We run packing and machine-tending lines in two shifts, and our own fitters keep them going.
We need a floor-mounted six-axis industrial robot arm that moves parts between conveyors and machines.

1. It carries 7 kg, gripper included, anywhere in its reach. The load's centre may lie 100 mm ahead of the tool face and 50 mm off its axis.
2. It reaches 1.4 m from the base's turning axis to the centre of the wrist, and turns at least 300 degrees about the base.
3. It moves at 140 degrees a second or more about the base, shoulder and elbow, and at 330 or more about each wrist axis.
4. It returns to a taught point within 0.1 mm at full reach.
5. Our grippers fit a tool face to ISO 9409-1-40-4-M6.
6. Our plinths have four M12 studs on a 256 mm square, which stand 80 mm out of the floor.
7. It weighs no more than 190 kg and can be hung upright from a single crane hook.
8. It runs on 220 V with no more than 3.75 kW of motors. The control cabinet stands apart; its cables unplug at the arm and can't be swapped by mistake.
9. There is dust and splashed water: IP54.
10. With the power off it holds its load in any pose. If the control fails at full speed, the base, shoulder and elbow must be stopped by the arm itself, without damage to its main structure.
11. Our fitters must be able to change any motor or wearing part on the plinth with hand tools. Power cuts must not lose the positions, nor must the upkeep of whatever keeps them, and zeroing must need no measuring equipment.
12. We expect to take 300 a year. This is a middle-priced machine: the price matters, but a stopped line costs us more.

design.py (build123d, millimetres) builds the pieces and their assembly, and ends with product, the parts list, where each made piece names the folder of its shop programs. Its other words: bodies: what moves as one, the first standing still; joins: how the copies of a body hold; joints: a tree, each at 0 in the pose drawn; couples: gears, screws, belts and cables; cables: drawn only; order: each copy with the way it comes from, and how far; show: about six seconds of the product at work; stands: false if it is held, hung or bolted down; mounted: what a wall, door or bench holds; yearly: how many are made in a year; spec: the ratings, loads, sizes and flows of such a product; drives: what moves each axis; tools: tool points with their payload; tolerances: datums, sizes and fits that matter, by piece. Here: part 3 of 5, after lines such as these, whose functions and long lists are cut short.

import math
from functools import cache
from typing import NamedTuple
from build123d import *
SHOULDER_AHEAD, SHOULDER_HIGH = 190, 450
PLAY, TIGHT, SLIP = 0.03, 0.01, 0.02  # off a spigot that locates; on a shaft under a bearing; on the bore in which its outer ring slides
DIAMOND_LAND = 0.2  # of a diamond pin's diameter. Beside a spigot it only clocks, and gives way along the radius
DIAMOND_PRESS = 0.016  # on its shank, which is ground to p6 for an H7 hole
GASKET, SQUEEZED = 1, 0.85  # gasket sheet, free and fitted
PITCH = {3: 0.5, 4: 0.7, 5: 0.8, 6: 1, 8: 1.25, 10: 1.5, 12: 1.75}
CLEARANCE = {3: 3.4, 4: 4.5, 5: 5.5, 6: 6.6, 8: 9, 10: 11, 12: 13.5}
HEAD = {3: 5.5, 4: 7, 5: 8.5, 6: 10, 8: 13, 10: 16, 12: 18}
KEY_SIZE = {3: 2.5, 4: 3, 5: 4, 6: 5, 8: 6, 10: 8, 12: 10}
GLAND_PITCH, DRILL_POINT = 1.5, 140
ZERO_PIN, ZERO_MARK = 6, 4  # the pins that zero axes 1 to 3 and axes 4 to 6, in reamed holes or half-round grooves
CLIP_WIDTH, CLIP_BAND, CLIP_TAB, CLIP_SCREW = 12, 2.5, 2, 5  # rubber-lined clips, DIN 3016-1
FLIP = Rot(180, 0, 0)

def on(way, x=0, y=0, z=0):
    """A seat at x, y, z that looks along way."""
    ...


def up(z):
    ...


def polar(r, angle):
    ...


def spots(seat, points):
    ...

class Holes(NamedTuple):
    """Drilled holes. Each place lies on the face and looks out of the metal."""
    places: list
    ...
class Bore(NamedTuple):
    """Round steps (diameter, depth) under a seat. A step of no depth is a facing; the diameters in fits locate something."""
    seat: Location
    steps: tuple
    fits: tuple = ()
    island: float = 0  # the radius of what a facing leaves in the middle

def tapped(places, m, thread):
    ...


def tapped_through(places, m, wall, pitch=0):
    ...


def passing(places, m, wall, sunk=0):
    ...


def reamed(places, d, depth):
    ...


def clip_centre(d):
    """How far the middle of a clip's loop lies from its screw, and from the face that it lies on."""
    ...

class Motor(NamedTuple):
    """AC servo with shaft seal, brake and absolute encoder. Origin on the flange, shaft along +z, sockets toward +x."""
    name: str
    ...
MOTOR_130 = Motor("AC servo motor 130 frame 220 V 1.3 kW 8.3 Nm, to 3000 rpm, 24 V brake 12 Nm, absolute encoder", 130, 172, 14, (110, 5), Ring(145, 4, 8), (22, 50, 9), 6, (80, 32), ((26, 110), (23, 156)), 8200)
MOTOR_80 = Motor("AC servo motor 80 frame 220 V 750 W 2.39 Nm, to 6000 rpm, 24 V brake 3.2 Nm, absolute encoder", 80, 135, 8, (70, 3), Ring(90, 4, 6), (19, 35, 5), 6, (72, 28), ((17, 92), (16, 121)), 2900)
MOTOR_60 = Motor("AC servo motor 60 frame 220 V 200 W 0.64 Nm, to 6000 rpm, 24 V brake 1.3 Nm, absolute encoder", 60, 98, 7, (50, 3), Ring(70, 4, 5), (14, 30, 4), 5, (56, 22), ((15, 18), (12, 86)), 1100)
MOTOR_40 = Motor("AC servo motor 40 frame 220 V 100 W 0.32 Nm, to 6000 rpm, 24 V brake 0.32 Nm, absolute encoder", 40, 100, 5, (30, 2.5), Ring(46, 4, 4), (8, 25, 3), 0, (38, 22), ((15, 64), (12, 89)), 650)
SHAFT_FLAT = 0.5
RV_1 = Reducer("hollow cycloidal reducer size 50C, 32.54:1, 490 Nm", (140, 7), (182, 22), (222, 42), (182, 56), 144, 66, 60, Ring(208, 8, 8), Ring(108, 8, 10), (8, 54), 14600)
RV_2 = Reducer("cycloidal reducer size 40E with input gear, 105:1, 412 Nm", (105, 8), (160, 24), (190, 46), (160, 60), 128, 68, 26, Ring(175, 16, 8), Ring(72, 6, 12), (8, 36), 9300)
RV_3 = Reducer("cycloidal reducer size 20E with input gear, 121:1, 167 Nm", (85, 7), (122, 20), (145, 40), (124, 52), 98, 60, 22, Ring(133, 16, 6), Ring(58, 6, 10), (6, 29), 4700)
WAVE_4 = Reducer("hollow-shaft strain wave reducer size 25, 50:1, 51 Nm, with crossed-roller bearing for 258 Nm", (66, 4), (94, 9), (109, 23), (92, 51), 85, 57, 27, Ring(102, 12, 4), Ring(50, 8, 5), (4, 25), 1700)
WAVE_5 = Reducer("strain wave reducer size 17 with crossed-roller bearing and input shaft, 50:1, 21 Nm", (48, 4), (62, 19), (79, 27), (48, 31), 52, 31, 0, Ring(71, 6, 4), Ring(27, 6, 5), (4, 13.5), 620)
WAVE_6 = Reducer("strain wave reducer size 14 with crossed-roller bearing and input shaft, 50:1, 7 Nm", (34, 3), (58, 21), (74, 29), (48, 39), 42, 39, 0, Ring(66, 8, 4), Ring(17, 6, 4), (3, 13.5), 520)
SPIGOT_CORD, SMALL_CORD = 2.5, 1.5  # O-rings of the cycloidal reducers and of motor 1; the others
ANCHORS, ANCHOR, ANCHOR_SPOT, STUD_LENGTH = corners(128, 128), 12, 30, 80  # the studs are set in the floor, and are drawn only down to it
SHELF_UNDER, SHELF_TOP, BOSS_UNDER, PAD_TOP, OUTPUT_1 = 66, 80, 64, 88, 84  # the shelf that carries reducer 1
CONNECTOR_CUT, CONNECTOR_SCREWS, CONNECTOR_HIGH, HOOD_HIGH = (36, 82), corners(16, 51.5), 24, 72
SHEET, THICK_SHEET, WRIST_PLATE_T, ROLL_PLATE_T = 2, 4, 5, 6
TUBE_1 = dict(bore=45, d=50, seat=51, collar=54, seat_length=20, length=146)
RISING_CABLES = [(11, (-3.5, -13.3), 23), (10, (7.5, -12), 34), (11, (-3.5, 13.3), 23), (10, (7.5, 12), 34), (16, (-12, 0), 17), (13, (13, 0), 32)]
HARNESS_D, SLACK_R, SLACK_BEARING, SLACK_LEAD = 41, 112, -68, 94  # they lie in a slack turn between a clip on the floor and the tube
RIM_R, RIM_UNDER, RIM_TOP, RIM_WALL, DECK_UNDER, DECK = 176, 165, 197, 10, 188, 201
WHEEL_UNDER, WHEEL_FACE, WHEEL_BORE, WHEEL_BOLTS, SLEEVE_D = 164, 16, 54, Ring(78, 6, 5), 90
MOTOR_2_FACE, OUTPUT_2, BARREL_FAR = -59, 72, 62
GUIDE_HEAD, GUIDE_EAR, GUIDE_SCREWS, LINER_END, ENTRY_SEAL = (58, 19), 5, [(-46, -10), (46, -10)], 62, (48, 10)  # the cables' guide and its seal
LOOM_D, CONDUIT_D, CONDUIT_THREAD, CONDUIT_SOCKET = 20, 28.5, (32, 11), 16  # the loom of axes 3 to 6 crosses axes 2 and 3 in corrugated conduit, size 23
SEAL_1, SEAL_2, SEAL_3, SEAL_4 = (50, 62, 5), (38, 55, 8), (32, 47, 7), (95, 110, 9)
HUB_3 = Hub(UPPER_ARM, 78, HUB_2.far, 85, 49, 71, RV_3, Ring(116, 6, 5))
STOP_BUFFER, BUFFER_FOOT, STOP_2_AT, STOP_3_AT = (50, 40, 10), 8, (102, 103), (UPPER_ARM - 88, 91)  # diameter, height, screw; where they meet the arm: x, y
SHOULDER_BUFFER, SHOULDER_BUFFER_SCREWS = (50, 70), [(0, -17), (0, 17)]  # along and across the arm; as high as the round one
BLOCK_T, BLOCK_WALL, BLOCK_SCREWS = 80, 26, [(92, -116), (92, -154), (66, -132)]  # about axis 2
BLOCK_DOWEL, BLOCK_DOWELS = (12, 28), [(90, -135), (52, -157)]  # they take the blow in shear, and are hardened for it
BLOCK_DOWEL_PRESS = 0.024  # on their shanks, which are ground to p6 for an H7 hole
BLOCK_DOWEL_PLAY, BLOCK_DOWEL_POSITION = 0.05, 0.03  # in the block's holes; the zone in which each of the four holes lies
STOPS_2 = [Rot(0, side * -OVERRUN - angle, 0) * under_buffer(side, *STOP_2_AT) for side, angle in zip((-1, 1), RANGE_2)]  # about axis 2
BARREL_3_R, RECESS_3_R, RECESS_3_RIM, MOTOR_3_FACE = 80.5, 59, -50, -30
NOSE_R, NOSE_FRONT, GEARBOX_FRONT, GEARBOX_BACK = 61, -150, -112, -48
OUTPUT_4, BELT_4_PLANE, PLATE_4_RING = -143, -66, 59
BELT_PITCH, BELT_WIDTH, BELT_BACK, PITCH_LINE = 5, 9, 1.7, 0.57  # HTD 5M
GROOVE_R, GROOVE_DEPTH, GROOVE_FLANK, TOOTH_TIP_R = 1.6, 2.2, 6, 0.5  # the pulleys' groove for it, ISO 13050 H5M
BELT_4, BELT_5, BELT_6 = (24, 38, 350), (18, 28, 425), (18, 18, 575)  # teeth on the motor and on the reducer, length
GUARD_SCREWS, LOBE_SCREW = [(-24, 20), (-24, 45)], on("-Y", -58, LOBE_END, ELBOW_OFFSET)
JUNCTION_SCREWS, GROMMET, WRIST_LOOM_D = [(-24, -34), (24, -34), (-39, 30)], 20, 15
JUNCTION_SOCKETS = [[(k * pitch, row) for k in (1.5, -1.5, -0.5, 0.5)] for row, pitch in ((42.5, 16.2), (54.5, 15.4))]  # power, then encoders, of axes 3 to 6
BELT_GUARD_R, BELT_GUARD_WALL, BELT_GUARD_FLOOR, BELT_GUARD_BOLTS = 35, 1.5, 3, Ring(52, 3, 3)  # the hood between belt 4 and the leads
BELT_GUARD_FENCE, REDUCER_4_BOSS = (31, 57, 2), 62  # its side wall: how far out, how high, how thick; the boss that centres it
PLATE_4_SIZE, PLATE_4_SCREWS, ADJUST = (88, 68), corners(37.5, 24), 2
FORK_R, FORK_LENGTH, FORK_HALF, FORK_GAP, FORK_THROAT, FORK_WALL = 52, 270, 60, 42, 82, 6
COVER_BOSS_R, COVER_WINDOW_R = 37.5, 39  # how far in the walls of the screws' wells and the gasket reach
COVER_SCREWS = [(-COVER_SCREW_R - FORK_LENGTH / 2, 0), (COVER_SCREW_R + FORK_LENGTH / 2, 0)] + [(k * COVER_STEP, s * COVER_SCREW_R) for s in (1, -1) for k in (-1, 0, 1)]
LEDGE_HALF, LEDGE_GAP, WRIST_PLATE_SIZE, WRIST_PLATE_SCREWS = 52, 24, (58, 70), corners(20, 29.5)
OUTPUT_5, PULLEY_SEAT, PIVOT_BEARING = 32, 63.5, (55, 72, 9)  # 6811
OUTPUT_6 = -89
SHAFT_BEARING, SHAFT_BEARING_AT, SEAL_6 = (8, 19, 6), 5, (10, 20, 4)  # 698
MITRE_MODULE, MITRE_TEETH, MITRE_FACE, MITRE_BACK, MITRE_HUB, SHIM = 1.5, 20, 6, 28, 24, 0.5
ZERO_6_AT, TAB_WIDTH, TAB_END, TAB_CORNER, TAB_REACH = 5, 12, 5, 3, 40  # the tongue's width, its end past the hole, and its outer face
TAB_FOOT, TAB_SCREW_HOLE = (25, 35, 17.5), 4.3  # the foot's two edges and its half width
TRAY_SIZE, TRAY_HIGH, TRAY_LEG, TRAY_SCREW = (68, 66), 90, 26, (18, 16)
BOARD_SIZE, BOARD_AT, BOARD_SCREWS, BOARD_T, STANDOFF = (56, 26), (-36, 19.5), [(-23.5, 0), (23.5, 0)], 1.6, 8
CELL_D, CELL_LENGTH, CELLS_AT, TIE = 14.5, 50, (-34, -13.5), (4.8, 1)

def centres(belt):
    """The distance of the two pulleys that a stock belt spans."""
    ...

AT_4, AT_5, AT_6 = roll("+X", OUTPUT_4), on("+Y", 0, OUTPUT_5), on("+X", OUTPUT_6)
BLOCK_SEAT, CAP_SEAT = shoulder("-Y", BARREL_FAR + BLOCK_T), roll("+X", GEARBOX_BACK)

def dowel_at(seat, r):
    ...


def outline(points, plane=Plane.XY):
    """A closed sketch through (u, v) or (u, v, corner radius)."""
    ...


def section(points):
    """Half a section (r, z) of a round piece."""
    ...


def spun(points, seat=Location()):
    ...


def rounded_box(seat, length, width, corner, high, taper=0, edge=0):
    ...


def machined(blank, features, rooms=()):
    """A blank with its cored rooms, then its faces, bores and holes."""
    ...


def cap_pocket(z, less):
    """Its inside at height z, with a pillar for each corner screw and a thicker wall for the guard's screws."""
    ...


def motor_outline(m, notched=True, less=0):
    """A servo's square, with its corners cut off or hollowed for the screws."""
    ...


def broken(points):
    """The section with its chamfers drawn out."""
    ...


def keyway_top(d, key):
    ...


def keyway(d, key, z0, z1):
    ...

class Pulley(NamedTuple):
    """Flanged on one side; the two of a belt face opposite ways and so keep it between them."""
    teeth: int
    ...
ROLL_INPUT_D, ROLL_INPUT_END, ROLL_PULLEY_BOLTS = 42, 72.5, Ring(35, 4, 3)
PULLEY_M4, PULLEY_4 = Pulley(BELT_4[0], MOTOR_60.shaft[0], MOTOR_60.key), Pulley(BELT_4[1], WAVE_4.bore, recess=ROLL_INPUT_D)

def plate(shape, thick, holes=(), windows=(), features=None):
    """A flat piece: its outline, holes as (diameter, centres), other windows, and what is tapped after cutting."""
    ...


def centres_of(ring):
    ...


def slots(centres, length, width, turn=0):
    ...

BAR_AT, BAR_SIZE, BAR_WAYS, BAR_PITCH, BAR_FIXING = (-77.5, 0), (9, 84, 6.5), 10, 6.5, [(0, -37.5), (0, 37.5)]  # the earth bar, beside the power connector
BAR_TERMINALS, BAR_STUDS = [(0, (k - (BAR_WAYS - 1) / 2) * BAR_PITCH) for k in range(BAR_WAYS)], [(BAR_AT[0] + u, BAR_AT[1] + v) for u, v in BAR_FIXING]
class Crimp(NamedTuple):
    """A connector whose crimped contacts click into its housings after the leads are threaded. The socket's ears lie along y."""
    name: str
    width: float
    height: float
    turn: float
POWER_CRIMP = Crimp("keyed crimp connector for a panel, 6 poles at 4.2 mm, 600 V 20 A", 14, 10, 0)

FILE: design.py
ENCODER_CRIMP = Crimp("keyed crimp connector for a panel, 8 poles at 2.5 mm, gold, 250 V 3 A", 7, 10, 90)
CRIMP_EAR, CRIMP_BACK, CRIMP_FRONT, CRIMP_END = 1.5, -9, 12, 22  # the room that an ear takes; the ends of socket and plug


def crimp_seats(c):
    return [Pos(*at) * Rot(0, 0, c.turn) for at in JUNCTION_SOCKETS[c is ENCODER_CRIMP]]


@cache
def make_socket_plate():
    """Carries the sockets of axes 3 to 6, and the grommet that grips the wrist's leads"""
    windows = [seat * Rectangle(c.width + 0.3, c.height + 2 * CRIMP_EAR + 0.3) for c in (POWER_CRIMP, ENCODER_CRIMP) for seat in crimp_seats(c)]
    return plate(cap_pocket(0, 0.8), SHEET, [(CLEARANCE[4], JUNCTION_SCREWS)], windows + [RectangleRounded(GROMMET, GROMMET, 4)])


BLOCK_FACES = [Pos(-SHOULDER_AHEAD, 0, SHOULDER_HIGH) * seat for seat in STOPS_2]
BLOCK_CUTS = {"screws": passing(spots(up(BLOCK_T), BLOCK_SCREWS), 12, BLOCK_T),
              "dowels": reamed(spots(up(BLOCK_T), BLOCK_DOWELS), BLOCK_DOWEL[0] + BLOCK_DOWEL_PLAY, BLOCK_DOWEL[1] / 2 + 1),
              "buffer screws": tapped([BLOCK_SEAT.inverse() * p for seat in BLOCK_FACES for p in spots(seat, SHOULDER_BUFFER_SCREWS)], 8, 14)}


@cache
def make_stop_block(features=True):
    """Carries both buffers of axis 2, about which it is drawn."""
    r = SHOULDER_BUFFER[0] / 2
    rear, front = [[(p.position.X, p.position.Z) for p in spots(seat, [(-r, 0), (r, 0)])] for seat in STOPS_2]
    shape = outline([rear[0], rear[1], (134, -115, 6), (104, -170, 6), (40, -170, 6), front[1], front[0]])
    return plate(shape, BLOCK_T, features=features and BLOCK_CUTS)


@cache
def make_cover_gasket():
    return plate(SlotCenterToCenter(FORK_LENGTH, 2 * FORK_R - 1), GASKET, [(CLEARANCE[4], COVER_SCREWS)], [SlotCenterToCenter(FORK_LENGTH, 2 * COVER_WINDOW_R)])


ROLL_PLATE_CUTS = {"motor screws": tapped_through(MOTOR_60.bolts.at(up(ROLL_PLATE_T)), 5, ROLL_PLATE_T),
                   "pilot": Bore(up(ROLL_PLATE_T), ((MOTOR_60.pilot[0], ROLL_PLATE_T + 0.5),), (MOTOR_60.pilot[0],))}
WRIST_PLATE_CUTS = {"motor screws": tapped_through(MOTOR_40.bolts.at(up(WRIST_PLATE_T))[::2], 4, WRIST_PLATE_T),
                    "pilot": Bore(up(WRIST_PLATE_T), ((MOTOR_40.pilot[0], WRIST_PLATE_T + 0.5),), (MOTOR_40.pilot[0],))}


@cache
def make_roll_motor_plate(features=True):
    """The slots tension the belt."""
    return plate(RectangleRounded(*PLATE_4_SIZE, 4), ROLL_PLATE_T, [(MOTOR_60.pilot[0] - 2, [(0, 0)])], slots(PLATE_4_SCREWS, CLEARANCE[5] + ADJUST, CLEARANCE[5]), features and ROLL_PLATE_CUTS)


@cache
def make_wrist_motor_plate(features=True):
    return plate(RectangleRounded(*WRIST_PLATE_SIZE, 5), WRIST_PLATE_T, [(MOTOR_40.pilot[0] - 2, [(0, 0)])], slots(WRIST_PLATE_SCREWS, CLEARANCE[4] + 2 * ADJUST, CLEARANCE[4]), features and WRIST_PLATE_CUTS)


GUARD_TIE, LOOP_D = (-58, 132), 12

@cache
def make_lead_guard():
    """Keeps the loops at the elbow off the upper arm. Drawn on the cap's side: u up the elbow, v backward."""
    shape = outline([(-17, 12, 4), (-17, 116, 10), (-50, 146, 10), (-74, 146, 5), (-74, 116, 5), (-44, 76, 10), (-34, 12, 4)])
    return plate(shape, THICK_SHEET, [(CLEARANCE[4], GUARD_SCREWS)], slots([(GUARD_TIE[0], GUARD_TIE[1] + s * (LOOP_D + TIE[1]) / 2) for s in (1, -1)], TIE[0] + 4, THICK_SHEET))


@cache
def make_shim():
    return plate(Circle(7), SHIM, [(8.2, [(0, 0)])])


TAB_SEAT, TAB_HOLE = AT_6 * up(WAVE_6.body[1]) * FLIP, WAVE_6.body[1] - 2 + ZERO_6_AT
TAB_SCREWS = centres_of(WAVE_6.case_bolts)[::WAVE_6.case_bolts.count - 1]
TAB_CUTS = {"zero hole": reamed([on("+X", TAB_REACH, 0, TAB_HOLE)], ZERO_MARK, SHEET + 0.5)}


def tab_foot():
    """It lies round the body of reducer 6, under two of its screws."""
    (near, far, half), root = TAB_FOOT, TAB_REACH - 2 * SHEET
    with BuildSketch() as sketch:
        add(outline([(near, -half), (far, -half, 4), (far, -TAB_WIDTH / 2), (root, -TAB_WIDTH / 2), (root, TAB_WIDTH / 2), (far, TAB_WIDTH / 2), (far, half, 4), (near, half)]))
        Circle(WAVE_6.body[0] / 2 + 0.2, mode=Mode.SUBTRACT)
        with Locations(*TAB_SCREWS):
            Circle(TAB_SCREW_HOLE / 2, mode=Mode.SUBTRACT)
    return sketch.sketch


@cache
def make_zero_tab():
    inner, top = TAB_REACH - SHEET, TAB_HOLE + TAB_END
    with BuildPart() as part:
        extrude(tab_foot(), SHEET)
        extrude(outline([(TAB_FOOT[1] - 1, 0), (TAB_REACH, 0, 2 * SHEET), (TAB_REACH, top), (inner, top), (inner, SHEET, SHEET), (TAB_FOOT[1] - 1, SHEET)], Plane.XZ), TAB_WIDTH / 2, both=True)
        fillet(part.edges().filter_by(Axis.X).group_by(Axis.Z)[-1], TAB_CORNER)
    return machined(part.part, TAB_CUTS)


TRAY_SLOTS = [(CELLS_AT[0], CELLS_AT[1] + s * (CELL_D + TIE[1] / 2)) for s in (1, -1)]
STANDOFF_D, STANDOFFS = 4.2, [(BOARD_AT[0] + x, BOARD_AT[1] + y) for x, y in BOARD_SCREWS]


@cache
def make_battery_tray():
    """Its leg hangs down at x = 0, against the connector plate."""
    with BuildPart() as part:
        extrude(outline([(-TRAY_SIZE[0], 0), (-SHEET, 0, SHEET), (-SHEET, -TRAY_LEG), (0, -TRAY_LEG), (0, SHEET, 2 * SHEET), (-TRAY_SIZE[0], SHEET)], Plane.XZ), TRAY_SIZE[1] / 2, both=True)
        with BuildSketch():
            with Locations(*STANDOFFS):
                Circle(STANDOFF_D / 2)
            with Locations(*TRAY_SLOTS):
                SlotOverall(TIE[0] + 3, 2.4)
        extrude(amount=SHEET, mode=Mode.SUBTRACT)
        with BuildSketch(Plane.YZ):
            with Locations(*[(s * TRAY_SCREW[0], -TRAY_SCREW[1]) for s in (1, -1)]):
                Circle(CLEARANCE[4] / 2)
        extrude(amount=-SHEET, mode=Mode.SUBTRACT)
    return part.part


@cache
def make_battery_board():
    return plate(RectangleRounded(*BOARD_SIZE, 2), BOARD_T, [(3.2, BOARD_SCREWS)])


# ================================================================ printed
@cache
def make_cable_guide():
    """Stands on the turret's deck. Its liner keeps the cables off the standing tube, and its head holds the seal that grips them."""
    floor, end, r, tube = GUIDE_HEAD[1] - ENTRY_SEAL[1], LINER_END - DECK, HARNESS_D / 2, TUBE_1["bore"] / 2
    with BuildPart() as part:
        add(rounded_box(Location(), GUIDE_HEAD[0], GUIDE_HEAD[0], 12, GUIDE_HEAD[1], edge=1))
        with BuildSketch():
            with Locations((0, GUIDE_SCREWS[0][1])):
                SlotCenterToCenter(2 * GUIDE_SCREWS[1][0], 16)
            with Locations(*GUIDE_SCREWS):
                Circle(CLEARANCE[5] / 2, mode=Mode.SUBTRACT)
        extrude(amount=GUIDE_EAR)
        add([ring(0, TUBE_1["d"] + 2, 0, floor - 2), ring(0, 2 * r, 0, floor), rounded_box(up(floor), ENTRY_SEAL[0], ENTRY_SEAL[0], 10, GUIDE_HEAD[1])], mode=Mode.SUBTRACT)
        revolve(section([(r + 0.7, end), (tube - 0.5, end), (tube - 0.5, floor - 1), (r, floor - 1), (r, end + 5)]), Axis.Z)
    return part.part


@cache
def make_belt_guard():
    """Screwed to the back of reducer 4, it reaches to the socket plate and is open only toward the motor. The leads and their slack lie in the trough over it"""
    (side, high, thick), face, r = BELT_GUARD_FENCE, OUTPUT_4 + WAVE_4.length, BELT_GUARD_R
    slant = math.degrees(math.asin((PULLEY_4.tip - PULLEY_M4.tip) / centres(BELT_4)))
    skirt, back, sockets_at = WAVE_4.spigot[1] - WAVE_4.length + 0.5, GEARBOX_BACK - face - 0.5, GEARBOX_BACK + CRIMP_BACK - face - 0.5
    span = lambda radius, x: (x, radius / math.cos(math.radians(slant)) + x * math.tan(math.radians(slant)))  # along the belt's upper span
    with BuildPart() as part:
        with BuildSketch(Plane.XY.offset(skirt)):
            Circle(r)
            add(outline([(0, 0), polar(r, 90 + slant), span(r, -side), (-side, 0)]))
        extrude(amount=back - skirt)
        with BuildSketch(Plane.XY.offset(BELT_GUARD_FLOOR)):
            Circle(r - BELT_GUARD_WALL)
            add(outline([(0, 0), polar(r - BELT_GUARD_WALL, 90 + slant), span(r - BELT_GUARD_WALL, -2 * r), (-2 * r, -2 * r), polar(2 * r, 270 - slant)]))
        extrude(amount=back, mode=Mode.SUBTRACT)
        root, past = span(r - 1, -side)[1], WAVE_4.spigot[0] / 2 - 9
        fence = [(root, sockets_at), (high, sockets_at, 3), (high, skirt - 7, 3), (past, skirt - 7), (past, skirt), (root, skirt)]
        extrude(outline(fence, Plane.YZ.offset(-side)), thick, dir=(1, 0, 0))
        add([ring(0, REDUCER_4_BOSS + 0.4, skirt, 0), ring(0, ROLL_INPUT_D + 2, 0, BELT_GUARD_FLOOR)], mode=Mode.SUBTRACT)
    return machined(part.part, {"screws": passing(BELT_GUARD_BOLTS.at(up(BELT_GUARD_FLOOR)), BELT_GUARD_BOLTS.screw, BELT_GUARD_FLOOR)})


# ================================================================ bought parts
def hexagon(flats, z0, z1):
    with BuildPart() as part:
        with BuildSketch(Plane.XY.offset(z0)):
            RegularPolygon(flats / 2, 6, major_radius=False)
        extrude(amount=z1 - z0)
    return part.part


def hollowed(body, *rooms):
    with BuildPart() as part:
        add(body)
        add(list(rooms), mode=Mode.SUBTRACT)
    return part.part


def ring(bore, d, z0, z1):
    return spun([(bore / 2, z0), (d / 2, z0), (d / 2, z1), (bore / 2, z1)])


@cache
def make_cap_screw(m, length):
    return hollowed(spun(broken([(0, -length), (m / 2, -length, min(0.12 * m, 0.6)), (m / 2, 0), (HEAD[m] / 2, 0), (HEAD[m] / 2, m, m / 10), (0, m)])), hexagon(KEY_SIZE[m], 0.45 * m, m))


@cache
def make_button_screw(m, length):
    r, high = 0.95 * m, 0.55 * m
    return hollowed(spun([(0, -length), (0.38 * m, -length), (m / 2, 0.12 * m - length), (m / 2, 0), (r, 0), (r, 0.15 * high), (0.9 * r, 0.4 * high), (0.4 * r, high), (0, high)]), hexagon(0.6 * m, 0.3 * high, high))


@cache
def make_set_screw(m, length):
    return hollowed(spun(broken([(0, -length), (m / 2, -length, min(0.12 * m, 0.6)), (m / 2, 0), (0, 0)])), hexagon(m / 2, -0.39 * length, 0))


@cache
def make_dowel(d, length):
    """A round locating pin; half its length is the shank that is pressed in."""
    shank = (d + BLOCK_DOWEL_PRESS) / 2
    return spun(broken([(0, 0), (shank, 0, d / 10), (shank, length / 2), (d / 2, length / 2), (d / 2, length, d / 10), (0, length)]))


@cache
def make_diamond_pin(d, length, shank):
    """Its round shank is pressed in; its head touches the other hole only on two lands, toward +y and -y."""
    r, land = (d - PLAY) / 2, DIAMOND_LAND * d / 2
    side = [(land, r), (0.7 * r, 0), (land, -r)]
    with BuildPart() as head:
        revolve(section(broken([(0, shank), (r, shank), (r, length, d / 10), (0, length)])), Axis.Z)
        extrude(outline(side + [(-x, y) for x, y in side[::-1]]), length, mode=Mode.INTERSECT)
    with BuildPart() as part:
        revolve(section(broken([(0, 0), ((d + DIAMOND_PRESS) / 2, 0, d / 10), ((d + DIAMOND_PRESS) / 2, shank), (0, shank)])), Axis.Z)
        add(head.part)
    return part.part


@cache
def make_stud():
    return spun(broken([(0, -STUD_LENGTH), (ANCHOR / 2, -STUD_LENGTH, 0.6), (ANCHOR / 2, 0), (0, 0)]))


@cache
def make_clinch_stud(m, length):
    return spun(broken([(0, 0), (m / 2, 0), (m / 2, length, 0.12 * m), (0, length)]))


@cache
def make_nut(m):
    flats, high = {4: (7, 3.2), 5: (8, 4.7), 12: (18, 10.8)}[m]
    with BuildPart() as part:
        add(hexagon(flats, 0, high))
        revolve(section([(m / 2, 0), (flats / 2, 0), (0.585 * flats, 0.1 * high), (0.585 * flats, 0.9 * high), (flats / 2, high), (m / 2, high)]), Axis.Z, mode=Mode.INTERSECT)
    return part.part


@cache
def make_ring(bore, d, high):
    return ring(bore, d, 0, high)


@cache
def make_o_ring(bore, cord):
    with BuildPart() as part:
        Torus((bore + cord) / 2, cord / 2)
    return part.part


def raceway(size, gap=0):
    """Where a ball bearing is drawn divided; balls and cage count to the outer ring, and run in the inner one's groove."""
    across, wide = (size[1] - size[0]) / 2, size[2]
    r = size[0] / 2 + 0.32 * across + gap
    return [(r, 0), (r, 0.3 * wide), (r - 0.12 * across, wide / 2), (r, 0.7 * wide), (r, wide)]


@cache
def make_inner_ring(size):
    return spun([(size[0] / 2, size[2]), (size[0] / 2, 0), *raceway(size)])


@cache
def make_outer_ring(size):
    return spun(broken([(size[1] / 2, size[2], 0.3), (size[1] / 2, 0, 0.3), *raceway(size, 0.03)]))


@cache
def make_lip_seal(size):
    """Its closed back at z = 0, the lip toward the grease."""
    r, outer, wide = size[0] / 2, size[1] / 2, size[2]
    return spun([(r + 1, 0), (outer, 0), (outer, wide), (outer - 1.5, wide), (outer - 1.5, 1.5), (r + 2.2, 1.5), (r + 2, wide - 1), (r + 0.6, wide - 1), (r - 0.2, wide - 2), (r + 0.8, wide - 3.2)])


def gland_high(m):
    return m + 6


@cache
def make_gland(m, cable):
    high, flats = gland_high(m), m + 4
    with BuildPart() as part:
        revolve(section([(0, -7), (m / 2, -7), (m / 2, 0), (flats / 2, 0), (flats / 2, high - m / 4, m / 5), (cable / 2 + 1.5, high), (0, high)]), Axis.Z)
        add([hexagon(flats + 0.5, 0, 4), hexagon(flats + 0.5, 7, 0.6 * high)])
        Cylinder(cable / 2 + 0.05, 4 * high, mode=Mode.SUBTRACT)
    return part.part


def fitting_high(grips):
    return 52 if grips else 40


@cache
def make_conduit_fitting(grips):
    """One that grips the loom has a gland in its body; the other lets the loom and the conduit turn."""
    (m, thread), high = CONDUIT_THREAD, fitting_high(grips)
    bore, floor = (LOOM_D + (0.1 if grips else 4)) / 2, high - CONDUIT_SOCKET
    with BuildPart() as part:
        revolve(section([(bore, -thread), (m / 2, -thread), (m / 2, 0), (17.5, 0), (17.5, floor - 3), (19, floor - 3), (19, high, 2), (CONDUIT_D / 2, high), (CONDUIT_D / 2, floor), (bore, floor)]), Axis.Z)
        add([hexagon(36, z0, z1) - ring(0, m, z0, z1) for z0, z1 in [(0, 6)] + [(12, 26)] * grips])
    return part.part


@cache
def make_lock_nut():
    return hollowed(hexagon(41, 0, CONDUIT_THREAD[1] - THICK_SHEET), ring(0, CONDUIT_THREAD[0], -1, CONDUIT_THREAD[1]))


@cache
def make_clip(d):
    """Lies on z = 0 with its screw at the origin and its loop toward +x."""
    reach, high = clip_centre(d)
    with BuildPart() as part:
        add(on("+Y", reach, 0, high) * ring(d, d + 2 * CLIP_BAND - 0.1, -CLIP_WIDTH / 2, CLIP_WIDTH / 2))
        add(rounded_box(Pos(reach / 2, 0), reach + CLIP_WIDTH, CLIP_WIDTH, 3, CLIP_TAB))
        Cylinder(CLEARANCE[CLIP_SCREW] / 2, 2 * CLIP_TAB, mode=Mode.SUBTRACT)
    return part.part


@cache
def make_eye_bolt():
    with BuildPart() as part:  # DIN 580 M10
        revolve(section([(0, -17), (5, -17), (5, 0), (12.5, 0), (12, 4), (7, 9), (0, 9)]), Axis.Z)
        with Locations(up(24)):
            Torus(17.5, 4.6, rotation=(90, 0, 0))
    return part.part


@cache
def make_buffer(size):
    d, high, m = size
    hole, well = CLEARANCE[m] / 2, HEAD[m] / 2 + 1
    return spun([(hole, 0), (d / 2, 0), (d / 2, high, 3), (well, high), (well, BUFFER_FOOT), (hole, BUFFER_FOOT)])


@cache
def make_shoulder_buffer():
    high = STOP_BUFFER[1]
    return machined(rounded_box(Location(), *SHOULDER_BUFFER, 4, high, edge=2), {"screws": passing(spots(up(high), SHOULDER_BUFFER_SCREWS), 8, high, high - BUFFER_FOOT)})


def screw_head(d, high):
    """Of a screw that belongs to a bought part."""
    return hollowed(spun([(0, -0.5), (d / 2, -0.5), (d / 2, high, d / 8), (0, high)]), hexagon(d / 2, high / 3, high))


def motor_zones(m):
    """Where the winding ends, and where the brake's chamber ends."""
    return -0.55 * m.length, m.cap[1] - m.length


def socket_high(thread):
    return round(0.5 * thread)


def sockets(m):
    return [on("+X", m.frame / 2, 0, -z) for _, z in m.sockets]


@cache
def make_motor_flange(m):
    with BuildPart() as part:
        extrude(motor_outline(m, notched=False), -m.flange)
        add(spun(broken([(0, 0), ((m.pilot[0] - 0.02) / 2, 0), ((m.pilot[0] - 0.02) / 2, m.pilot[1], 0.5), (0, m.pilot[1])])))
        Cylinder(m.shaft[0] / 2 + 3.05, 4 * m.flange, mode=Mode.SUBTRACT)
    return machined(part.part, {"screws": passing(m.bolts.at(Location()), m.bolts.screw, m.flange)})


@cache
def make_motor_stator(m):
    (winding, chamber), less = motor_zones(m), 2 * (m.frame > 100)
    with BuildPart() as part:
        extrude(up(-m.flange) * motor_outline(m, less=less), chamber + m.flange)
        extrude(up(winding - 0.5) * (motor_outline(m, less=-1) - motor_outline(m, less=less + 0.6)), 1, mode=Mode.SUBTRACT)  # the seam at the brake
        add(spun([(0, chamber + 1), (m.cap[0] / 2, chamber + 1), (m.cap[0] / 2 - 1, -m.length, m.frame / 25), (0, -m.length)]))
        if m in (MOTOR_80, MOTOR_60):
            add([Rot(0, 0, a) * on("-Z", m.frame / 2 - 3, 0.28 * m.frame, chamber) * screw_head(4.5, 2) for a in range(0, 360, 90)])  # the tie screws
        for seat, (thread, _) in zip(sockets(m), m.sockets):
            add(rounded_box(seat * FLIP, thread + 4, thread + 4, 2, m.frame / 4))
            add(seat * ring(0, thread, 0, socket_high(thread)))
            add(rounded_box(seat * Pos(thread / 4, 0, socket_high(thread)), thread / 8, thread / 8, 0.2, 1))  # the plug's key
        r, shaft = 0.3 * m.frame, m.shaft[0] / 4 + 0.05
        add(spun([(0, 0), (r, 0), (r, winding + 3), (shaft, winding + 3), (shaft, winding), (1.2 * r, winding), (1.2 * r, chamber + 3), (shaft, chamber + 3), (shaft, chamber),
                  (0.36 * m.cap[0], chamber), (0.36 * m.cap[0], 4 - m.length), (0, 4 - m.length)]), mode=Mode.SUBTRACT)
    return part.part


def shaft_thread(m):
    return Holes([up(m.shaft[1])], 6, 19, 16, PITCH[6]) if m.shaft[0] > 15 else None


@cache
def make_motor_rotor(m):
    (d, end, collar), (winding, chamber), core = m.shaft, motor_zones(m), 0.3 * m.frame - 0.5
    with BuildPart() as part:
        revolve(section(broken([(0, chamber - 10), (d / 4, chamber - 10), (d / 4, winding + 3.2), (core, winding + 3.2), (core, -m.flange - 0.2), (d / 2 + 3, -m.flange - 0.2), (d / 2 + 3, collar),
                                (d / 2 - 0.01, collar), (d / 2 - 0.01, end, 0.5), (0, end)])), Axis.Z)
        if m.key:
            add(rounded_box(on("+X", d / 2 - 2, 0, (end + collar) / 2 + 1), m.key - 0.02, end - collar - 6, m.key / 2 - 0.1, keyway_top(d, m.key) - d / 2 + 1.8))
        else:
            add(rounded_box(on("+X", d / 2 - SHAFT_FLAT, 0, end), d, 2 * (end - collar - 4), 0.1, 2), mode=Mode.SUBTRACT)
    return machined(part.part, {"end": shaft_thread(m)}) if shaft_thread(m) else part.part


@cache
def make_motor_brake(m):
    winding, chamber = motor_zones(m)
    return ring(m.shaft[0] / 2 + 0.2, 0.72 * m.frame, chamber + 3, winding - 2)


@cache
def make_motor_encoder(m):
    chamber = motor_zones(m)[1]
    return hollowed(ring(0, 0.72 * m.cap[0], 7 - m.length, chamber), ring(0, m.shaft[0] / 2 + 0.2, chamber - 11, chamber))


class Plug(NamedTuple):
    """A round motor plug; its outlet turns toward +x by bend."""
    motor: Motor
    socket: int  # 0: power and brake, 1: encoder
    high: float
    bend: float = 0
    outlet: float = 0

    @property
    def thread(self):
        return self.motor.sockets[self.socket][0]

    @property
    def end(self):
        return up(self.high) * Rot(0, self.bend, 0) * up(self.outlet)


POWER_PLUG, ENCODER_PLUG, SLANT_PLUG = Plug(MOTOR_130, 0, 46, 90, 72), Plug(MOTOR_130, 1, 68, 90, 78), Plug(MOTOR_130, 1, 62, 62, 74)
ELBOW_PLUG, ELBOW_ENCODER_PLUG = Plug(MOTOR_80, 0, 21, 42, 20), Plug(MOTOR_80, 1, 21, 42, 20)
ROLL_PLUG, ROLL_ENCODER_PLUG = Plug(MOTOR_60, 0, 20), Plug(MOTOR_60, 1, 17)
WRIST_ANGLE_PLUG, WRIST_PLUG = Plug(MOTOR_40, 0, 22, 90, 21), Plug(MOTOR_40, 1, 18, 90, 18)
PLUG_AMPS = {26: 30, 17: 20, 15: 14}


@cache
def make_plug(p):
    t = p.thread
    with BuildPart() as part:
        revolve(section(broken([(0, 0), (0.68 * t, 0, t / 25), (0.68 * t, 0.7 * t, t / 25), (0.5 * t, 0.7 * t), (0.5 * t, 0.85 * t), (0.6 * t, 0.85 * t), (0.6 * t, 1.15 * t), (0.52 * t, 1.15 * t),
                                (0.52 * t, p.high), (0, p.high)])), Axis.Z)
        if p.bend:
            with Locations(up(p.high)):
                Sphere(0.58 * t, rotation=(90, 0, 0))
            add(spun([(0, -p.outlet), (0.53 * t, -p.outlet), (0.53 * t, -0.5 * p.outlet), (0.64 * t, -0.5 * p.outlet), (0.64 * t, -0.28 * p.outlet), (0.42 * t, -0.26 * p.outlet), (0.36 * t, 0), (0, 0)], p.end))
            add(rounded_box(p.end * up(-0.2 * p.outlet), 0.6 * t, 1.35 * t, t / 8, 0.14 * p.outlet))  # the cable's saddle
            if p.motor is MOTOR_130:
                add([p.end * on("+X", 0.3 * t, s * 0.54 * t, -0.13 * p.outlet) * screw_head(5.5, 2.4) for s in (1, -1)])
        add([ring(0, t, 0, socket_high(t)), ring(0, 0.7 * t, 0, socket_high(t) + 1.2)], mode=Mode.SUBTRACT)
    return part.part


def cycloidal(r):
    return "cycloidal" in r.name


def spigot_groove(r):
    """The O-ring on a reducer's spigot: its cord, its bore and where it lies."""
    cord = SPIGOT_CORD if cycloidal(r) else SMALL_CORD
    return cord, r.spigot[0] - 1.6 * cord, r.flange[1] + (6 if r is not WAVE_6 else 4)


def face_groove(r):
    """The O-ring in a cycloidal reducer's output face: its bore."""
    return r.hub[0] - 10


@cache
def make_reducer_case(r):
    """The pin ring of a cycloidal unit, or the rigid spline of a strain wave unit, with the outer race of the main bearing."""
    inner, start, fit = r.race / 2 + 0.05, r.hub[1] + 0.2, 0.01
    cord, groove, z = spigot_groove(r)
    outside = [(r.body[0] / 2 - fit, start, 0.5), (r.body[0] / 2 - fit, r.body[1]), (r.flange[0] / 2, r.body[1], 0.3), (r.flange[0] / 2, r.flange[1], 0.3), (r.spigot[0] / 2 - fit, r.flange[1])]
    if r is not WAVE_5:
        outside += [(r.spigot[0] / 2 - fit, z - 0.67 * cord), (groove / 2, z - 0.67 * cord), (groove / 2, z + 0.67 * cord), (r.spigot[0] / 2 - fit, z + 0.67 * cord)]
    outside += [(r.spigot[0] / 2 - fit, r.spigot[1], 0.5)]
    if cycloidal(r):
        inside = [(inner, r.spigot[1])]
    else:
        shaft = input_steps(r)[2][0] / 2 + 0.05
        inside = [(REDUCER_4_BOSS / 2, r.spigot[1]), (REDUCER_4_BOSS / 2, r.length)] * (r is WAVE_4) + [(shaft, r.length), (shaft, cup_end(r) + 1), (inner, cup_end(r) + 1)]
    bearing = [(inner, start + 9), (inner + 2, start + 7), (inner, start + 5), (inner, start)]
    return machined(spun(broken(outside + inside + bearing)), {"screws": passing(r.case_bolts.at(up(r.flange[1])), r.case_bolts.screw, r.flange[1] - r.body[1] - 0.9), **case_holes(r)})


def case_holes(r):
    return {"guard screws": tapped(BELT_GUARD_BOLTS.at(up(r.length)), BELT_GUARD_BOLTS.screw, 6.5)} if r is WAVE_4 else {}


def cup_end(r):
    return min(r.length - 7, r.flange[1] + 17) if r is not WAVE_6 else r.flange[1] - 3


def output_holes(r):
    m = r.out_bolts.screw
    return {"screws": Holes(r.out_bolts.at(FLIP), m, 1.9 * m + 1, 1.9 * m, PITCH[m]), "dowel": reamed(dowel_at(FLIP, r), r.dowel[0], 1.5 * r.dowel[0] + 1)}


@cache
def make_reducer_output(r):
    """The carrier of a cycloidal unit with its cranks and discs, or the flexible cup of a strain wave unit, with the inner race."""
    outer, start, bore = r.race / 2, r.hub[1] + 0.2, r.bore / 2 + 0.1 * bool(r.bore)
    front = [(r.hub[0] / 2 - 0.01, 0, 0.5), (r.hub[0] / 2 - 0.01, start + 0.3), (outer, start + 0.3), (outer, start + 5), (outer + 2, start + 7), (outer, start + 9)]
    if r.hub[0] > r.race:
        front[1:3] = [(r.hub[0] / 2 - 0.01, r.hub[1]), (outer, r.hub[1])]
    if cycloidal(r):
        groove, well = face_groove(r) / 2, input_steps(r)[-1][0] / 2 + 0.1
        line = [(bore, 0), (groove, 0), (groove, 0.8 * SPIGOT_CORD), (groove + 3.3, 0.8 * SPIGOT_CORD), (groove + 3.3, 0)] + front + [(outer, r.length, 1)]
        line += [(well, r.length), (well, r.length - 20), (bore, r.length - 20)] if r.bore > 50 else [(bore, r.length)]
    else:
        line = [(bore, 0)] + front + [(outer, cup_end(r)), (outer - 1, cup_end(r)), (outer - 1, 13), (bore, 13)]
    return machined(spun(broken(line)), output_holes(r))


def input_steps(r):
    """The input of each reducer, as (diameter, z at its end), after the z at which it starts."""
    if r is RV_1:
        return [r.length - 19.5, (SLEEVE_D - PLAY, WHEEL_UNDER + 2 - OUTPUT_1)]
    if cycloidal(r):
        motor, seal, face = (MOTOR_130, SEAL_2, OUTPUT_2 - MOTOR_2_FACE) if r is RV_2 else (MOTOR_80, SEAL_3, HUB_3.output - MOTOR_3_FACE)
        return [14, (r.bore, r.length + 2), (seal[0], face - motor.shaft[2])]
    wave = (r.race - 2.1, cup_end(r))
    if r is WAVE_4:
        return [cup_end(r) - 12, wave, (ROLL_INPUT_D - PLAY, ROLL_INPUT_END)]
    collar = PULLEY_SEAT - OUTPUT_5 if r is WAVE_5 else -OUTPUT_6 - MITRE_BACK - SHIM
    return [cup_end(r) - 7, wave, (14, collar), (SHAFT_BEARING[0] - 0.02, collar + (13.5 if r is WAVE_5 else 18.5))]


INPUT_SCREW_AT = 30  # how far the head of an input gear's screw lies from the end of the motor's shaft


def input_holes(r):
    end = input_steps(r)[-1][1]
    return {"screws": tapped(WHEEL_BOLTS.at(up(end)), 5, 10)} if r is RV_1 else {"screws": tapped(ROLL_PULLEY_BOLTS.at(up(end)), 3, 9.5)} if r is WAVE_4 else {}


@cache
def make_reducer_input(r):
    """The centre gear's sleeve, the input gear, or the wave generator on its shaft. Their teeth aren't drawn"""
    z, *steps = input_steps(r)
    bore = WHEEL_BORE / 2 if r is RV_1 else r.bore / 2 if r is WAVE_4 else 0
    line = [(bore, z)]
    for d, end in steps:
        line, z = line + [(d / 2, z), (d / 2, end)], end
    with BuildPart() as part:
        revolve(section(broken(line[:-1] + [(*line[-1], 0.5), (bore, z)])), Axis.Z)
        if r in (RV_2, RV_3):
            m = MOTOR_130 if r is RV_2 else MOTOR_80
            floor = z - m.shaft[1] + m.shaft[2]
            add([ring(0, m.shaft[0], floor - 1, z), keyway(m.shaft[0], m.key, floor - 1, z), ring(0, CLEARANCE[6], 0, z), ring(0, HEAD[6] + 1, 0, floor - INPUT_SCREW_AT + 3)], mode=Mode.SUBTRACT)
        if r in (WAVE_5, WAVE_6):
            add(rounded_box(on("+X", SHAFT_BEARING[0] / 2 - SHAFT_FLAT, 0, z), 8, 2 * (z - steps[1][1] - 1), 0.1, 2), mode=Mode.SUBTRACT)
    return machined(part.part, input_holes(r))


MITRE_SCREW = Holes([on("+X", MITRE_HUB / 2, 0, MITRE_BACK - 4)], 4, MITRE_HUB / 2 - 2, MITRE_HUB / 2 - 2.5, PITCH[4])


@cache
def make_mitre_gear():
    """The cone's apex at the origin, the hub toward +z, a tooth on +x."""
    pitch, m = MITRE_MODULE * MITRE_TEETH / 2, MITRE_MODULE
    back, toe, angle = pitch * math.sqrt(2), 1 - MITRE_FACE / (pitch * math.sqrt(2)), math.radians(20)
    cone = lambda h, k=1: (k * (pitch + h / math.sqrt(2)), k * (pitch - h / math.sqrt(2)))
    involute = lambda a: math.tan(a) - a
    def gap(h):
        tooth = (math.pi * m / 2 - 0.15) / (2 * back) + involute(angle) - involute(math.acos(min(back * math.cos(angle) / (back + h), 1)))
        return (back + h) * (math.pi * m / (2 * back) - tooth)
    def space(k):
        flank = [(h, gap(h)) for h in (-1.25 * m, -0.6 * m, 0, 0.55 * m, 1.15 * m)]
        at = lambda h, w: Vector(cone(h - w * w / (2 * back), k)[0], k * w, cone(h - w * w / (2 * back), k)[1])
        return Face(Wire.make_polygon([at(h, w) for h, w in flank] + [at(h, -w) for h, w in flank[::-1]]))
    with BuildPart() as one:
        loft([space(toe - 0.08), space(1.08)], ruled=True)
    with BuildPart() as part:
        bore = SHAFT_BEARING[0] / 2
        revolve(section([(bore, cone(-2 * m, toe)[1]), cone(-2 * m, toe), cone(m, toe), cone(m), cone(MITRE_HUB / math.sqrt(2) - back), (MITRE_HUB / 2, MITRE_BACK), (bore, MITRE_BACK)]), Axis.Z)
        add([Rot(0, 0, (k + 0.5) * 360 / MITRE_TEETH) * one.part for k in range(MITRE_TEETH)], mode=Mode.SUBTRACT)
    return machined(part.part, {"set screw": MITRE_SCREW})


def band(circles, thick, wide):
    """A closed band round circles (x, y, r), given counterclockwise."""
    def hull(grow):
        normals = [math.atan2(b[1] - a[1], b[0] - a[0]) - math.acos((a[2] - b[2]) / math.dist(a[:2], b[:2])) for a, b in zip(circles, circles[1:] + circles[:1])]
        at = lambda c, n: (c[0] + (c[2] + grow) * math.cos(n), c[1] + (c[2] + grow) * math.sin(n))
        with BuildSketch() as sketch:
            with BuildLine():
                for k, c in enumerate(circles):
                    come, go = normals[k - 1], normals[k]
                    ThreePointArc(at(c, come), at(c, come + (go - come) % math.tau / 2), at(c, go))
                    Line(at(c, go), at(circles[(k + 1) % len(circles)], go))
            make_face()
        return sketch.sketch
    with BuildPart() as part:
        extrude(hull(thick), wide / 2, both=True)
        extrude(hull(0), wide, both=True, mode=Mode.SUBTRACT)
    return part.part


@cache
def make_belt(belt):
    """The belt's back, round the reducer's pulley at the origin and the motor's on +x; its teeth aren't drawn"""
    return band([(0, 0, Pulley(belt[1], 0).tip), (centres(belt), 0, Pulley(belt[0], 0).tip)], BELT_BACK, BELT_WIDTH)


@cache
def make_tie(wide, sheet):
    """Round a row of cells or a cable and through two slots in the sheet under them, whose face is y = 0."""
    r = CELL_D / 2 if wide > LOOP_D else LOOP_D / 2
    tops = [(wide / 2 - r, r, r), (r - wide / 2, r, r)] if wide > 2 * r else [(0, r, r)]
    return band(tops + [(0.1 - wide / 2, 0.05 - sheet, 0.1), (wide / 2 - 0.1, 0.05 - sheet, 0.1)], TIE[1], TIE[0])


@cache
def make_cable_seal():
    return plate(RectangleRounded(ENTRY_SEAL[0], ENTRY_SEAL[0], 10), ENTRY_SEAL[1], [(d, [at]) for d, at, _ in RISING_CABLES])


WRIST_LEADS = [(6, (-3.2, 3.2)), (5, (-3.2, -3.2)), (6, (3.2, 3.2)), (5, (3.2, -3.2))]  # size and place in the grommet: motor 5, encoder 5, motor 6, encoder 6


@cache
def make_grommet():
    with BuildPart() as part:
        add(rounded_box(Location(), GROMMET, GROMMET, 4, SHEET))
        add([rounded_box(seat, GROMMET + 2, GROMMET + 2, 5, 3, 20) for seat in (up(SHEET), FLIP)])
        add([Pos(*at) * ring(0, d, -SHEET - 3, SHEET + 4) for d, at in WRIST_LEADS], mode=Mode.SUBTRACT)
    return part.part


def crimp_nose(c, less):
    """The section in which plug and socket meet; one corner is cut off as a key."""
    x, y = c.width / 2 - 1 - less, c.height / 2 - 1 - less
    return outline([(-x, -y), (x, -y), (x, y - 2), (x - 2, y), (-x, y)])


@cache
def make_crimp_socket(c):
    """Pushed through the plate from z > 0 up to its shoulders; the barbs on its ears catch behind."""
    y, out = c.height / 2, c.height / 2 + CRIMP_EAR
    with BuildPart() as part:
        add(rounded_box(up(CRIMP_BACK), c.width, c.height, 0.5, CRIMP_FRONT - CRIMP_BACK))
        add(rounded_box(up(SHEET + 0.1), c.width + 1.8, c.height - 2, 0.2, 1.5))
        ear = [(y - 0.5, CRIMP_BACK), (out - 0.6, CRIMP_BACK), (out, CRIMP_BACK + 2), (out, -3), (out + 0.6, -0.1), (out, -0.1), (out, SHEET + 2), (out - 0.7, SHEET + 2), (out - 0.7, CRIMP_BACK + 2), (y - 0.5, CRIMP_BACK + 1.5)]
        for side in (1, -1):
            extrude(outline([(side * u, v) for u, v in ear], Plane.YZ), 2, both=True)
        extrude(up(CRIMP_FRONT) * crimp_nose(c, 0), -8, mode=Mode.SUBTRACT)
    return part.part


@cache
def make_crimp_plug(c):
    with BuildPart() as part:
        add(rounded_box(up(CRIMP_FRONT), c.width, c.height, 0.5, CRIMP_END - CRIMP_FRONT))
        extrude(up(CRIMP_FRONT) * crimp_nose(c, 0.05), -7.5)
    return part.part


@cache
def make_cell():
    return spun(broken([(0, 0), (CELL_D / 2, 0, 0.5), (CELL_D / 2, CELL_LENGTH, 0.5), (0, CELL_LENGTH)]))


@cache
def make_earth_lug():
    with BuildPart() as part:
        add(ring(4.3, 8.5, 0, 0.8))
        add(rounded_box(Pos(9, 0), 12, 4, 0.5, 0.8))
        add(on("+X", 7, 0, 2.2) * ring(0, 4.4, 0, 9))
    return part.part


@cache
def make_earth_bar():
    """One screw terminal for each conductor; the screws' heads stand toward -x."""
    wide, long, thick = BAR_SIZE
    with BuildPart() as part:
        with BuildSketch():
            Rectangle(wide, long)
            for d, places in ((CLEARANCE[4], BAR_FIXING), (4, BAR_TERMINALS)):
                with Locations(*places):
                    Circle(d / 2, mode=Mode.SUBTRACT)
        extrude(amount=thick)
        add([spun([(0, 0), (1.75, 0), (1.75, 1), (2.75, 1), (2.75, 3.2, 0.8), (0, 3.2)], on("-X", -wide / 2, v, thick / 2)) for _, v in BAR_TERMINALS])
    return part.part


CONNECTOR_SIZE, CONNECTOR_FLANGE, INSERT_BACK, INSERT_PINS = (43, 94), 114, 14, 10
INSERT_ROOM = 0.5  # round and ahead of an insert, so that the hood seats on its rim


def insert(z0, z1, more=0):
    """The body that holds a heavy connector's contacts, or the room for it."""
    return rounded_box(up(z0), CONNECTOR_CUT[0] - 2 + more, CONNECTOR_CUT[1] - 4 + more, 3, z1 - z0)


@cache
def make_connector_gasket():
    return plate(RectangleRounded(CONNECTOR_SIZE[0], CONNECTOR_FLANGE, 4), GASKET, [(CLEARANCE[4], CONNECTOR_SCREWS)], [RectangleRounded(*CONNECTOR_CUT, 3)])


@cache
def make_connector_housing(pins):
    """The power connector has its pins here, the encoders' connector its sockets, so that the two can't be crossed."""
    with BuildPart() as part:
        add(rounded_box(up(SQUEEZED), CONNECTOR_SIZE[0], CONNECTOR_FLANGE, 4, 5 - SQUEEZED))
        add(rounded_box(up(SQUEEZED), *CONNECTOR_SIZE, 6, CONNECTOR_HIGH - SQUEEZED))
        add(insert(-INSERT_BACK, CONNECTOR_HIGH + INSERT_PINS * pins))
        if not pins:
            add(insert(CONNECTOR_HIGH - INSERT_PINS - INSERT_ROOM, CONNECTOR_HIGH, 2 * INSERT_ROOM), mode=Mode.SUBTRACT)
    return machined(part.part, {"screws": passing(spots(up(5), CONNECTOR_SCREWS), 4, 5)})


HOOD_GLAND = Holes([Pos(0, 6, CONNECTOR_HIGH + HOOD_HIGH)], 25, 10, 9, GLAND_PITCH)

@cache
def make_connector_hood(pins):
    half, top = CONNECTOR_SIZE[1] / 2, CONNECTOR_HIGH + HOOD_HIGH
    with BuildPart() as part:
        extrude(outline([(-half, CONNECTOR_HIGH), (half, CONNECTOR_HIGH), (half - 5, top, 6), (22 - half, top, 12), (-half, CONNECTOR_HIGH + 34, 20)], Plane.YZ), CONNECTOR_SIZE[0] / 2, both=True)
        fillet([e for e in part.edges() if abs(abs(e.center().X) - CONNECTOR_SIZE[0] / 2) < 0.01 and e.center().Z > CONNECTOR_HIGH + 1], 3)
        if pins:
            add(insert(CONNECTOR_HIGH - INSERT_PINS, CONNECTOR_HIGH))
        else:
            add(insert(CONNECTOR_HIGH, CONNECTOR_HIGH + INSERT_PINS + INSERT_ROOM, 2 * INSERT_ROOM), mode=Mode.SUBTRACT)
    return machined(part.part, {"gland": HOOD_GLAND})


@cache
def make_connector_lever():
    """One stirrup along the +x side, which opens sideways and so stays clear of the floor. It swings on the housing, but is drawn shut over the hood"""
    half, side = CONNECTOR_SIZE[1] / 2, CONNECTOR_SIZE[0] / 2
    with BuildPart() as part:
        extrude(outline([(-8, 10, 4), (side + 4, 10, 3), (side + 4, 36, 2), (2, 40, 4), (-8, 36, 4)], Plane.XZ), half + 1.5, both=True)
        add(rounded_box(Pos(-20, 0), 2 * (side + 22.5), 2 * half, 0.1, 60), mode=Mode.SUBTRACT)
        for v0, v1 in ((0, 16), (23, 45)):  # they leave the grip and its two ears
            add(rounded_box(on("+X", side, 0, (v0 + v1) / 2), 2 * half - 36, v1 - v0, 4, 5), mode=Mode.SUBTRACT)
        add([on(way, 0, y, 16) * ring(0, 7, 0, 1.2) for way, y in (("+Y", half + 1.5), ("-Y", -half - 1.5))])  # the pivots' heads
    return part.part


# ================================================================ where each copy sits, in the order in which it is fitted
PIECES, PLACES, BODIES, JOINS = {}, {}, {}, []
WHITE, BLACK, STEEL, DARK = "#f1efed paint", "#1d1d1f paint", "steel", "blackened steel"


def made(name, material, finish, **more):
    PIECES[name] = {"folder": name.lower().replace(" ", "_"), "material": material, "finish": finish, **more}


def bought(name, what, finish=None, material=None, grams=None, threads=(), **more):
    PIECES[name] = {k: v for k, v in dict(bought=what, finish=finish, material=material, grams=grams, threads=list(threads), **more).items() if v}


def female(*features):
    return [{"male": False, "d": h.d, "pitch": h.pitch, "from": tuple(p.position), "to": tuple((p * up(-h.thread)).position)} for h in features if h and h.thread for p in h.places]


def male(d, pitch, seat, length):
    return {"male": True, "d": d, "pitch": pitch, "from": tuple(seat.position), "to": tuple((seat * up(length)).position)}


def fit(body, name, *places):
    """Adds copies of a piece to a body and gives their names."""
    have = PLACES.setdefault(name, [])
    names = [f"{name}-{len(have) + k + 1}" for k in range(len(places))]
    have += places
    BODIES.setdefault(body, []).extend(names)
    return names


def along(seat, sign=1):
    return [round(sign * v, 6) for v in Plane(seat).z_dir]


def put(copies, seat=None, travel=0, sign=1):
    """A step: the copies come from where the seat looks."""
    return {"put": copies, "from": along(seat, sign), "travel": travel} if seat else {"put": copies}


def group(name, steps, seat, travel, sign=1):
    return [{"group": name, "steps": steps}, put([f"@{name}"], seat, travel, sign)]


def one(body, name, place, travel, sign=1, press=None):
    copies = fit(body, name, place)
    if press:
        JOINS.append([copies[0], press, "press"])
    return put(copies, place, travel, sign)


def led(step, frame, *moves):
    """The same step, with its way out as straight moves in that frame."""
    return {"put": step["put"], "path": [[round(v, 3) for v in (frame * Pos(*move)).position - frame.position] for move in moves]}


def screws(body, m, length, places, kind="Screw", finish=DARK):
    """Cap screws are of class 12.9. Every screw and nut is set with locking compound, which also seals the threads that run through a wall."""
    name = f"{kind} M{m}x{length}"
    bought(name, f"{dict(Screw='ISO4762', Button='ISO7380', Set='ISO4026')[kind.split()[0]]} M{m}x{length}", finish)
    return put(fit(body, name, *places), places[0], length + 3)


def washers(body, m, places):
    bought(f"Washer M{m}", f"ISO7089 M{m}", DARK)
    return put(fit(body, f"Washer M{m}", *places), places[0], 55 if m == ANCHOR else 6)


def sealed_screws(body, m, length, places):
    """Each with a soft washer that closes its hole."""
    bought(f"Sealing washer M{m}", f"sealing washer DIN 7603 A {m}x{m + 4}x1", "aluminium", "aluminium 1050-H14")
    return [put(fit(body, f"Sealing washer M{m}", *places), places[0], 6), screws(body, m, length, [p * up(1) for p in places])]


def nuts(body, m, places):
    bought(f"Nut M{m}", f"ISO4032 M{m}", DARK)
    return put(fit(body, f"Nut M{m}", *places), places[0], 55 if m == ANCHOR else 10)


def earth_point(body, place):
    return [one(body, "Earth lug", place, 10), screws(body, 4, 8, [place * up(0.8)])]


def buffer(body, name, size, seat):
    return [one(body, name, seat, 10), screws(body, size[2], 20, [seat * up(BUFFER_FOOT)])]


def clip(body, d, seat, way_out, wall=0, length=10):
    """A clip round the harness, screwed to a boss, or held by a nut on a screw that is sealed into the wall's thread."""
    name = f"Harness clip {d}"
    bought(name, f"rubber-lined steel clip DIN 3016-1 {d}/{CLIP_WIDTH}", "black rubber", "galvanised steel DX51D", round(0.5 * d))
    if not wall:
        return [led(one(body, name, seat, 0), *way_out), led(screws(body, CLIP_SCREW, length, [seat * up(CLIP_TAB)]), *way_out)]
    return [led(one(body, name, seat, 0), *way_out), screws(body, CLIP_SCREW, length, [seat * up(-wall) * FLIP], "Button screw"), nuts(body, CLIP_SCREW, [seat * up(CLIP_TAB)])]


def crimped(name, c):
    """The four sockets of one kind snap into their plate."""
    steps = [one("elbow", name, JUNCTION * seat, 14) for seat in crimp_seats(c)]
    JOINS.extend([step["put"][0], "Socket plate-1", "snap"] for step in steps)
    return steps


def dowel(body, d, length, place, into):
    bought(f"Dowel {d}x{length}", f"dowel pin {d}x{length}, hardened and ground, press-fit shank p6", STEEL, "bearing steel 100Cr6")
    return one(body, f"Dowel {d}x{length}", place, length + 5, press=into)


def diamond_pin(body, d, length, place, into):
    """It is pressed in with its lands across the radius, which is the x axis of place."""
    bought(f"Diamond pin {d}x{length}", f"diamond dowel pin {d}x{length}, hardened and ground, press-fit shank p6", STEEL, "bearing steel 100Cr6")
    return one(body, f"Diamond pin {d}x{length}", place, length + 5, press=into)


def o_ring(body, bore, cord, place):
    name = f"O-ring {bore:g}x{cord:g}"
    bought(name, f"ORING {bore:g}x{cord:g}", "black rubber", "rubber NBR")
    return {"put": fit(body, name, place), "in_place": "opened"}


def lip_seal(body, size, place, into, travel, sign=-1):
    name = "Lip seal {}x{}".format(*size)
    bought(name, "shaft seal DIN 3760 {}x{}x{} NBR".format(*size), "black rubber", "rubber NBR")
    return one(body, name, place, travel, sign, into)


def bearing(code, size, place, shaft, housing, travel, sign=1):
    """The inner ring is pressed on its shaft, given as body and copy; the outer ring slides into the housing's body."""
    copies = []
    for part, body in (("inner", shaft[0]), ("outer", housing)):
        bought(f"Bearing {code} {part}", f"BEARING {code}" if size[0] < 30 else "sealed ball bearing {} {}x{}x{}".format(code, *size), STEEL, "bearing steel 100Cr6")
        copies += fit(body, f"Bearing {code} {part}", place)
    JOINS.append([copies[0], shaft[1], "press"])
    return put(copies, place, travel, sign)


def gland(body, m, cable, place, finish="black plastic"):
    name = f"Gland M{m} for {cable}"
    bought(name, f"cable gland M{m}x1.5 IP68 for {cable} mm", finish, "PA6", threads=[male(m, GLAND_PITCH, Location(), -7)])
    return one(body, name, place, 12)


def grease_plugs(body, places):
    return [screws(body, 8, 8, [p * up(-0.6)], "Set screw") for p in places]


def motor(body, rotor, m, place, spin=0):
    """The parts of one bought motor."""
    copies = []
    ends = [male(thread, 1, seat, socket_high(thread)) for seat, (thread, _) in zip(sockets(m), m.sockets)]
    for part, finish, share, threads in (("flange", "aluminium" if m is MOTOR_130 else BLACK, 0.08, ()), ("stator", BLACK, 0.55, ends), ("brake", DARK, 0.14, ()),
                                         ("encoder", "dark green plastic", 0.02, ()), ("rotor", STEEL, 0.21, female(shaft_thread(m)))):
        material = {"flange": "aluminium A380", "encoder": "PBT-GF30"}.get(part, "steel C45")  # the chief one of each part
        bought(f"Motor {m.frame} {part}", m.name, finish, material, round(share * m.grams), threads)
        copies += fit(rotor if part == "rotor" else body, f"Motor {m.frame} {part}", place * Rot(0, 0, spin * (part == "rotor")))
    return copies


def motor_screws(body, m, place, length, every=1):
    return screws(body, m.bolts.screw, length, m.bolts.at(place * up(-m.flange) * FLIP)[::every] if every == 1 else [p * up(-m.flange) * FLIP for p in m.bolts.at(place)[::every]])


def plug(body, name, p, motor_at, turn=0):
    t = p.thread
    what = f"keyed encoder plug M{t}, 8 poles, 30 V 2 A" if p.socket else f"keyed servo power plug M{t}, 3 phases, leading earth and brake, 630 V {PLUG_AMPS[t]} A"
    bought(name, f"{what}, {'angled' if p.bend else 'straight'}", BLACK, "zinc", round(t ** 3 / 120), female(Holes([FLIP], t, 0, socket_high(t), 1)))
    return one(body, name, motor_at * sockets(p.motor)[p.socket] * Rot(0, 0, turn), socket_high(t) + 2)


def reducer(n, r, case, output, driven, finish=STEEL):
    """case, output and driven: the body and the place of each of its three parts."""
    copies = []
    parts = (("case", case, female(*case_holes(r).values())), ("output", output, female(*output_holes(r).values())), ("input", driven, female(*input_holes(r).values())))
    for (part, (body, place), threads), share in zip(parts, (0.42, 0.52, 0.06) if cycloidal(r) else (0.62, 0.22, 0.16)):
        bought(f"Reducer {n} {part}", r.name, finish if part == "case" else STEEL, "alloy steel 42CrMo4", round(share * r.grams), threads)
        copies += fit(body, f"Reducer {n} {part}", place)
    return copies


def case_ring(body, r, place):
    cord, bore, z = spigot_groove(r)
    return o_ring(body, bore, cord, place * up(z))


def face_ring(body, r, place):
    return o_ring(body, face_groove(r), SPIGOT_CORD, place * up(0.4 * SPIGOT_CORD))


def seated_ring(body, bore, cord, seat):
    return o_ring(body, bore, cord, seat * up(-0.4 * cord))


def case_screws(body, r, place, length):
    return screws(body, r.case_bolts.screw, length, r.case_bolts.at(place * up(r.body[1]) * FLIP))


def output_screws(body, r, place, grip, length):
    return screws(body, r.out_bolts.screw, length, r.out_bolts.at(place * FLIP * up(grip)))


def output_dowel(body, r, place, depth, length, into):
    return diamond_pin(body, r.dowel[0], length, dowel_at(place, r)[0] * up(-depth), into)


def covered(body, gasket, cover, seat, travel=12):
    """A gasket, and the cover that squeezes it."""
    return [one(body, gasket, seat * up((SQUEEZED - GASKET) / 2), travel), one(body, cover, seat * up(SQUEEZED), travel)]


def set_screw(body, p, place, onto):
    seat = p.cuts["set screw"].places[0]
    length = 8 if p.tip - GROOVE_DEPTH - onto > 8 else 6  # it ends under the belt's teeth
    return screws(body, 4, length, [place * seat * up(onto + length - p.tip)], "Set screw")


def belt(body, b, place):
    name = f"Belt {b[2]}"
    bought(name, f"toothed belt HTD {b[2]}-5M-9", "black rubber", "rubber CR")
    return {"put": fit(body, name, place), "in_place": "wound"}


def tie(body, name, place, *round_them):
    bought(name, "cable tie 4.8", "black plastic", "PA6", flexible=True)
    copies = fit(body, name, place)
    JOINS.extend([copies[0], other, "tie"] for other in round_them)
    return {"put": copies, "in_place": "tied"}


# The foundry stress-relieves the iron and treats the A356 to T6 before they are machined
for name in ("Base", "Turret", "Upper arm"):
    made(name, "cast iron", WHITE)
for name in ("Elbow housing", "Elbow cap", "Forearm", "Wrist cover", "Wrist body"):
    made(name, "aluminium A356", WHITE)
for name in ("Centre gear", "Pinion"):
    made(name, "case-hardening steel 16MnCr5", STEEL)
for name in ("Roll motor pulley", "Roll pulley", "Wrist pulley", "Pitch pulley", "Forearm tube"):
    made(name, "aluminium 6061-T6", "aluminium")
for name in ("Wrist hub", "Mitre shaft", "Bearing spacer", "Base tube", "Tool flange"):
    made(name, "steel C45", DARK)
for name in ("Box lid", "Bottom cover", "Stop cover", "Shoulder hub cover", "Elbow hub cover"):
    made(name, "mild steel S235", WHITE)
for name in ("Roll motor plate", "Wrist motor plate", "Battery tray", "Socket plate"):
    made(name, "mild steel S235", "zinc steel")
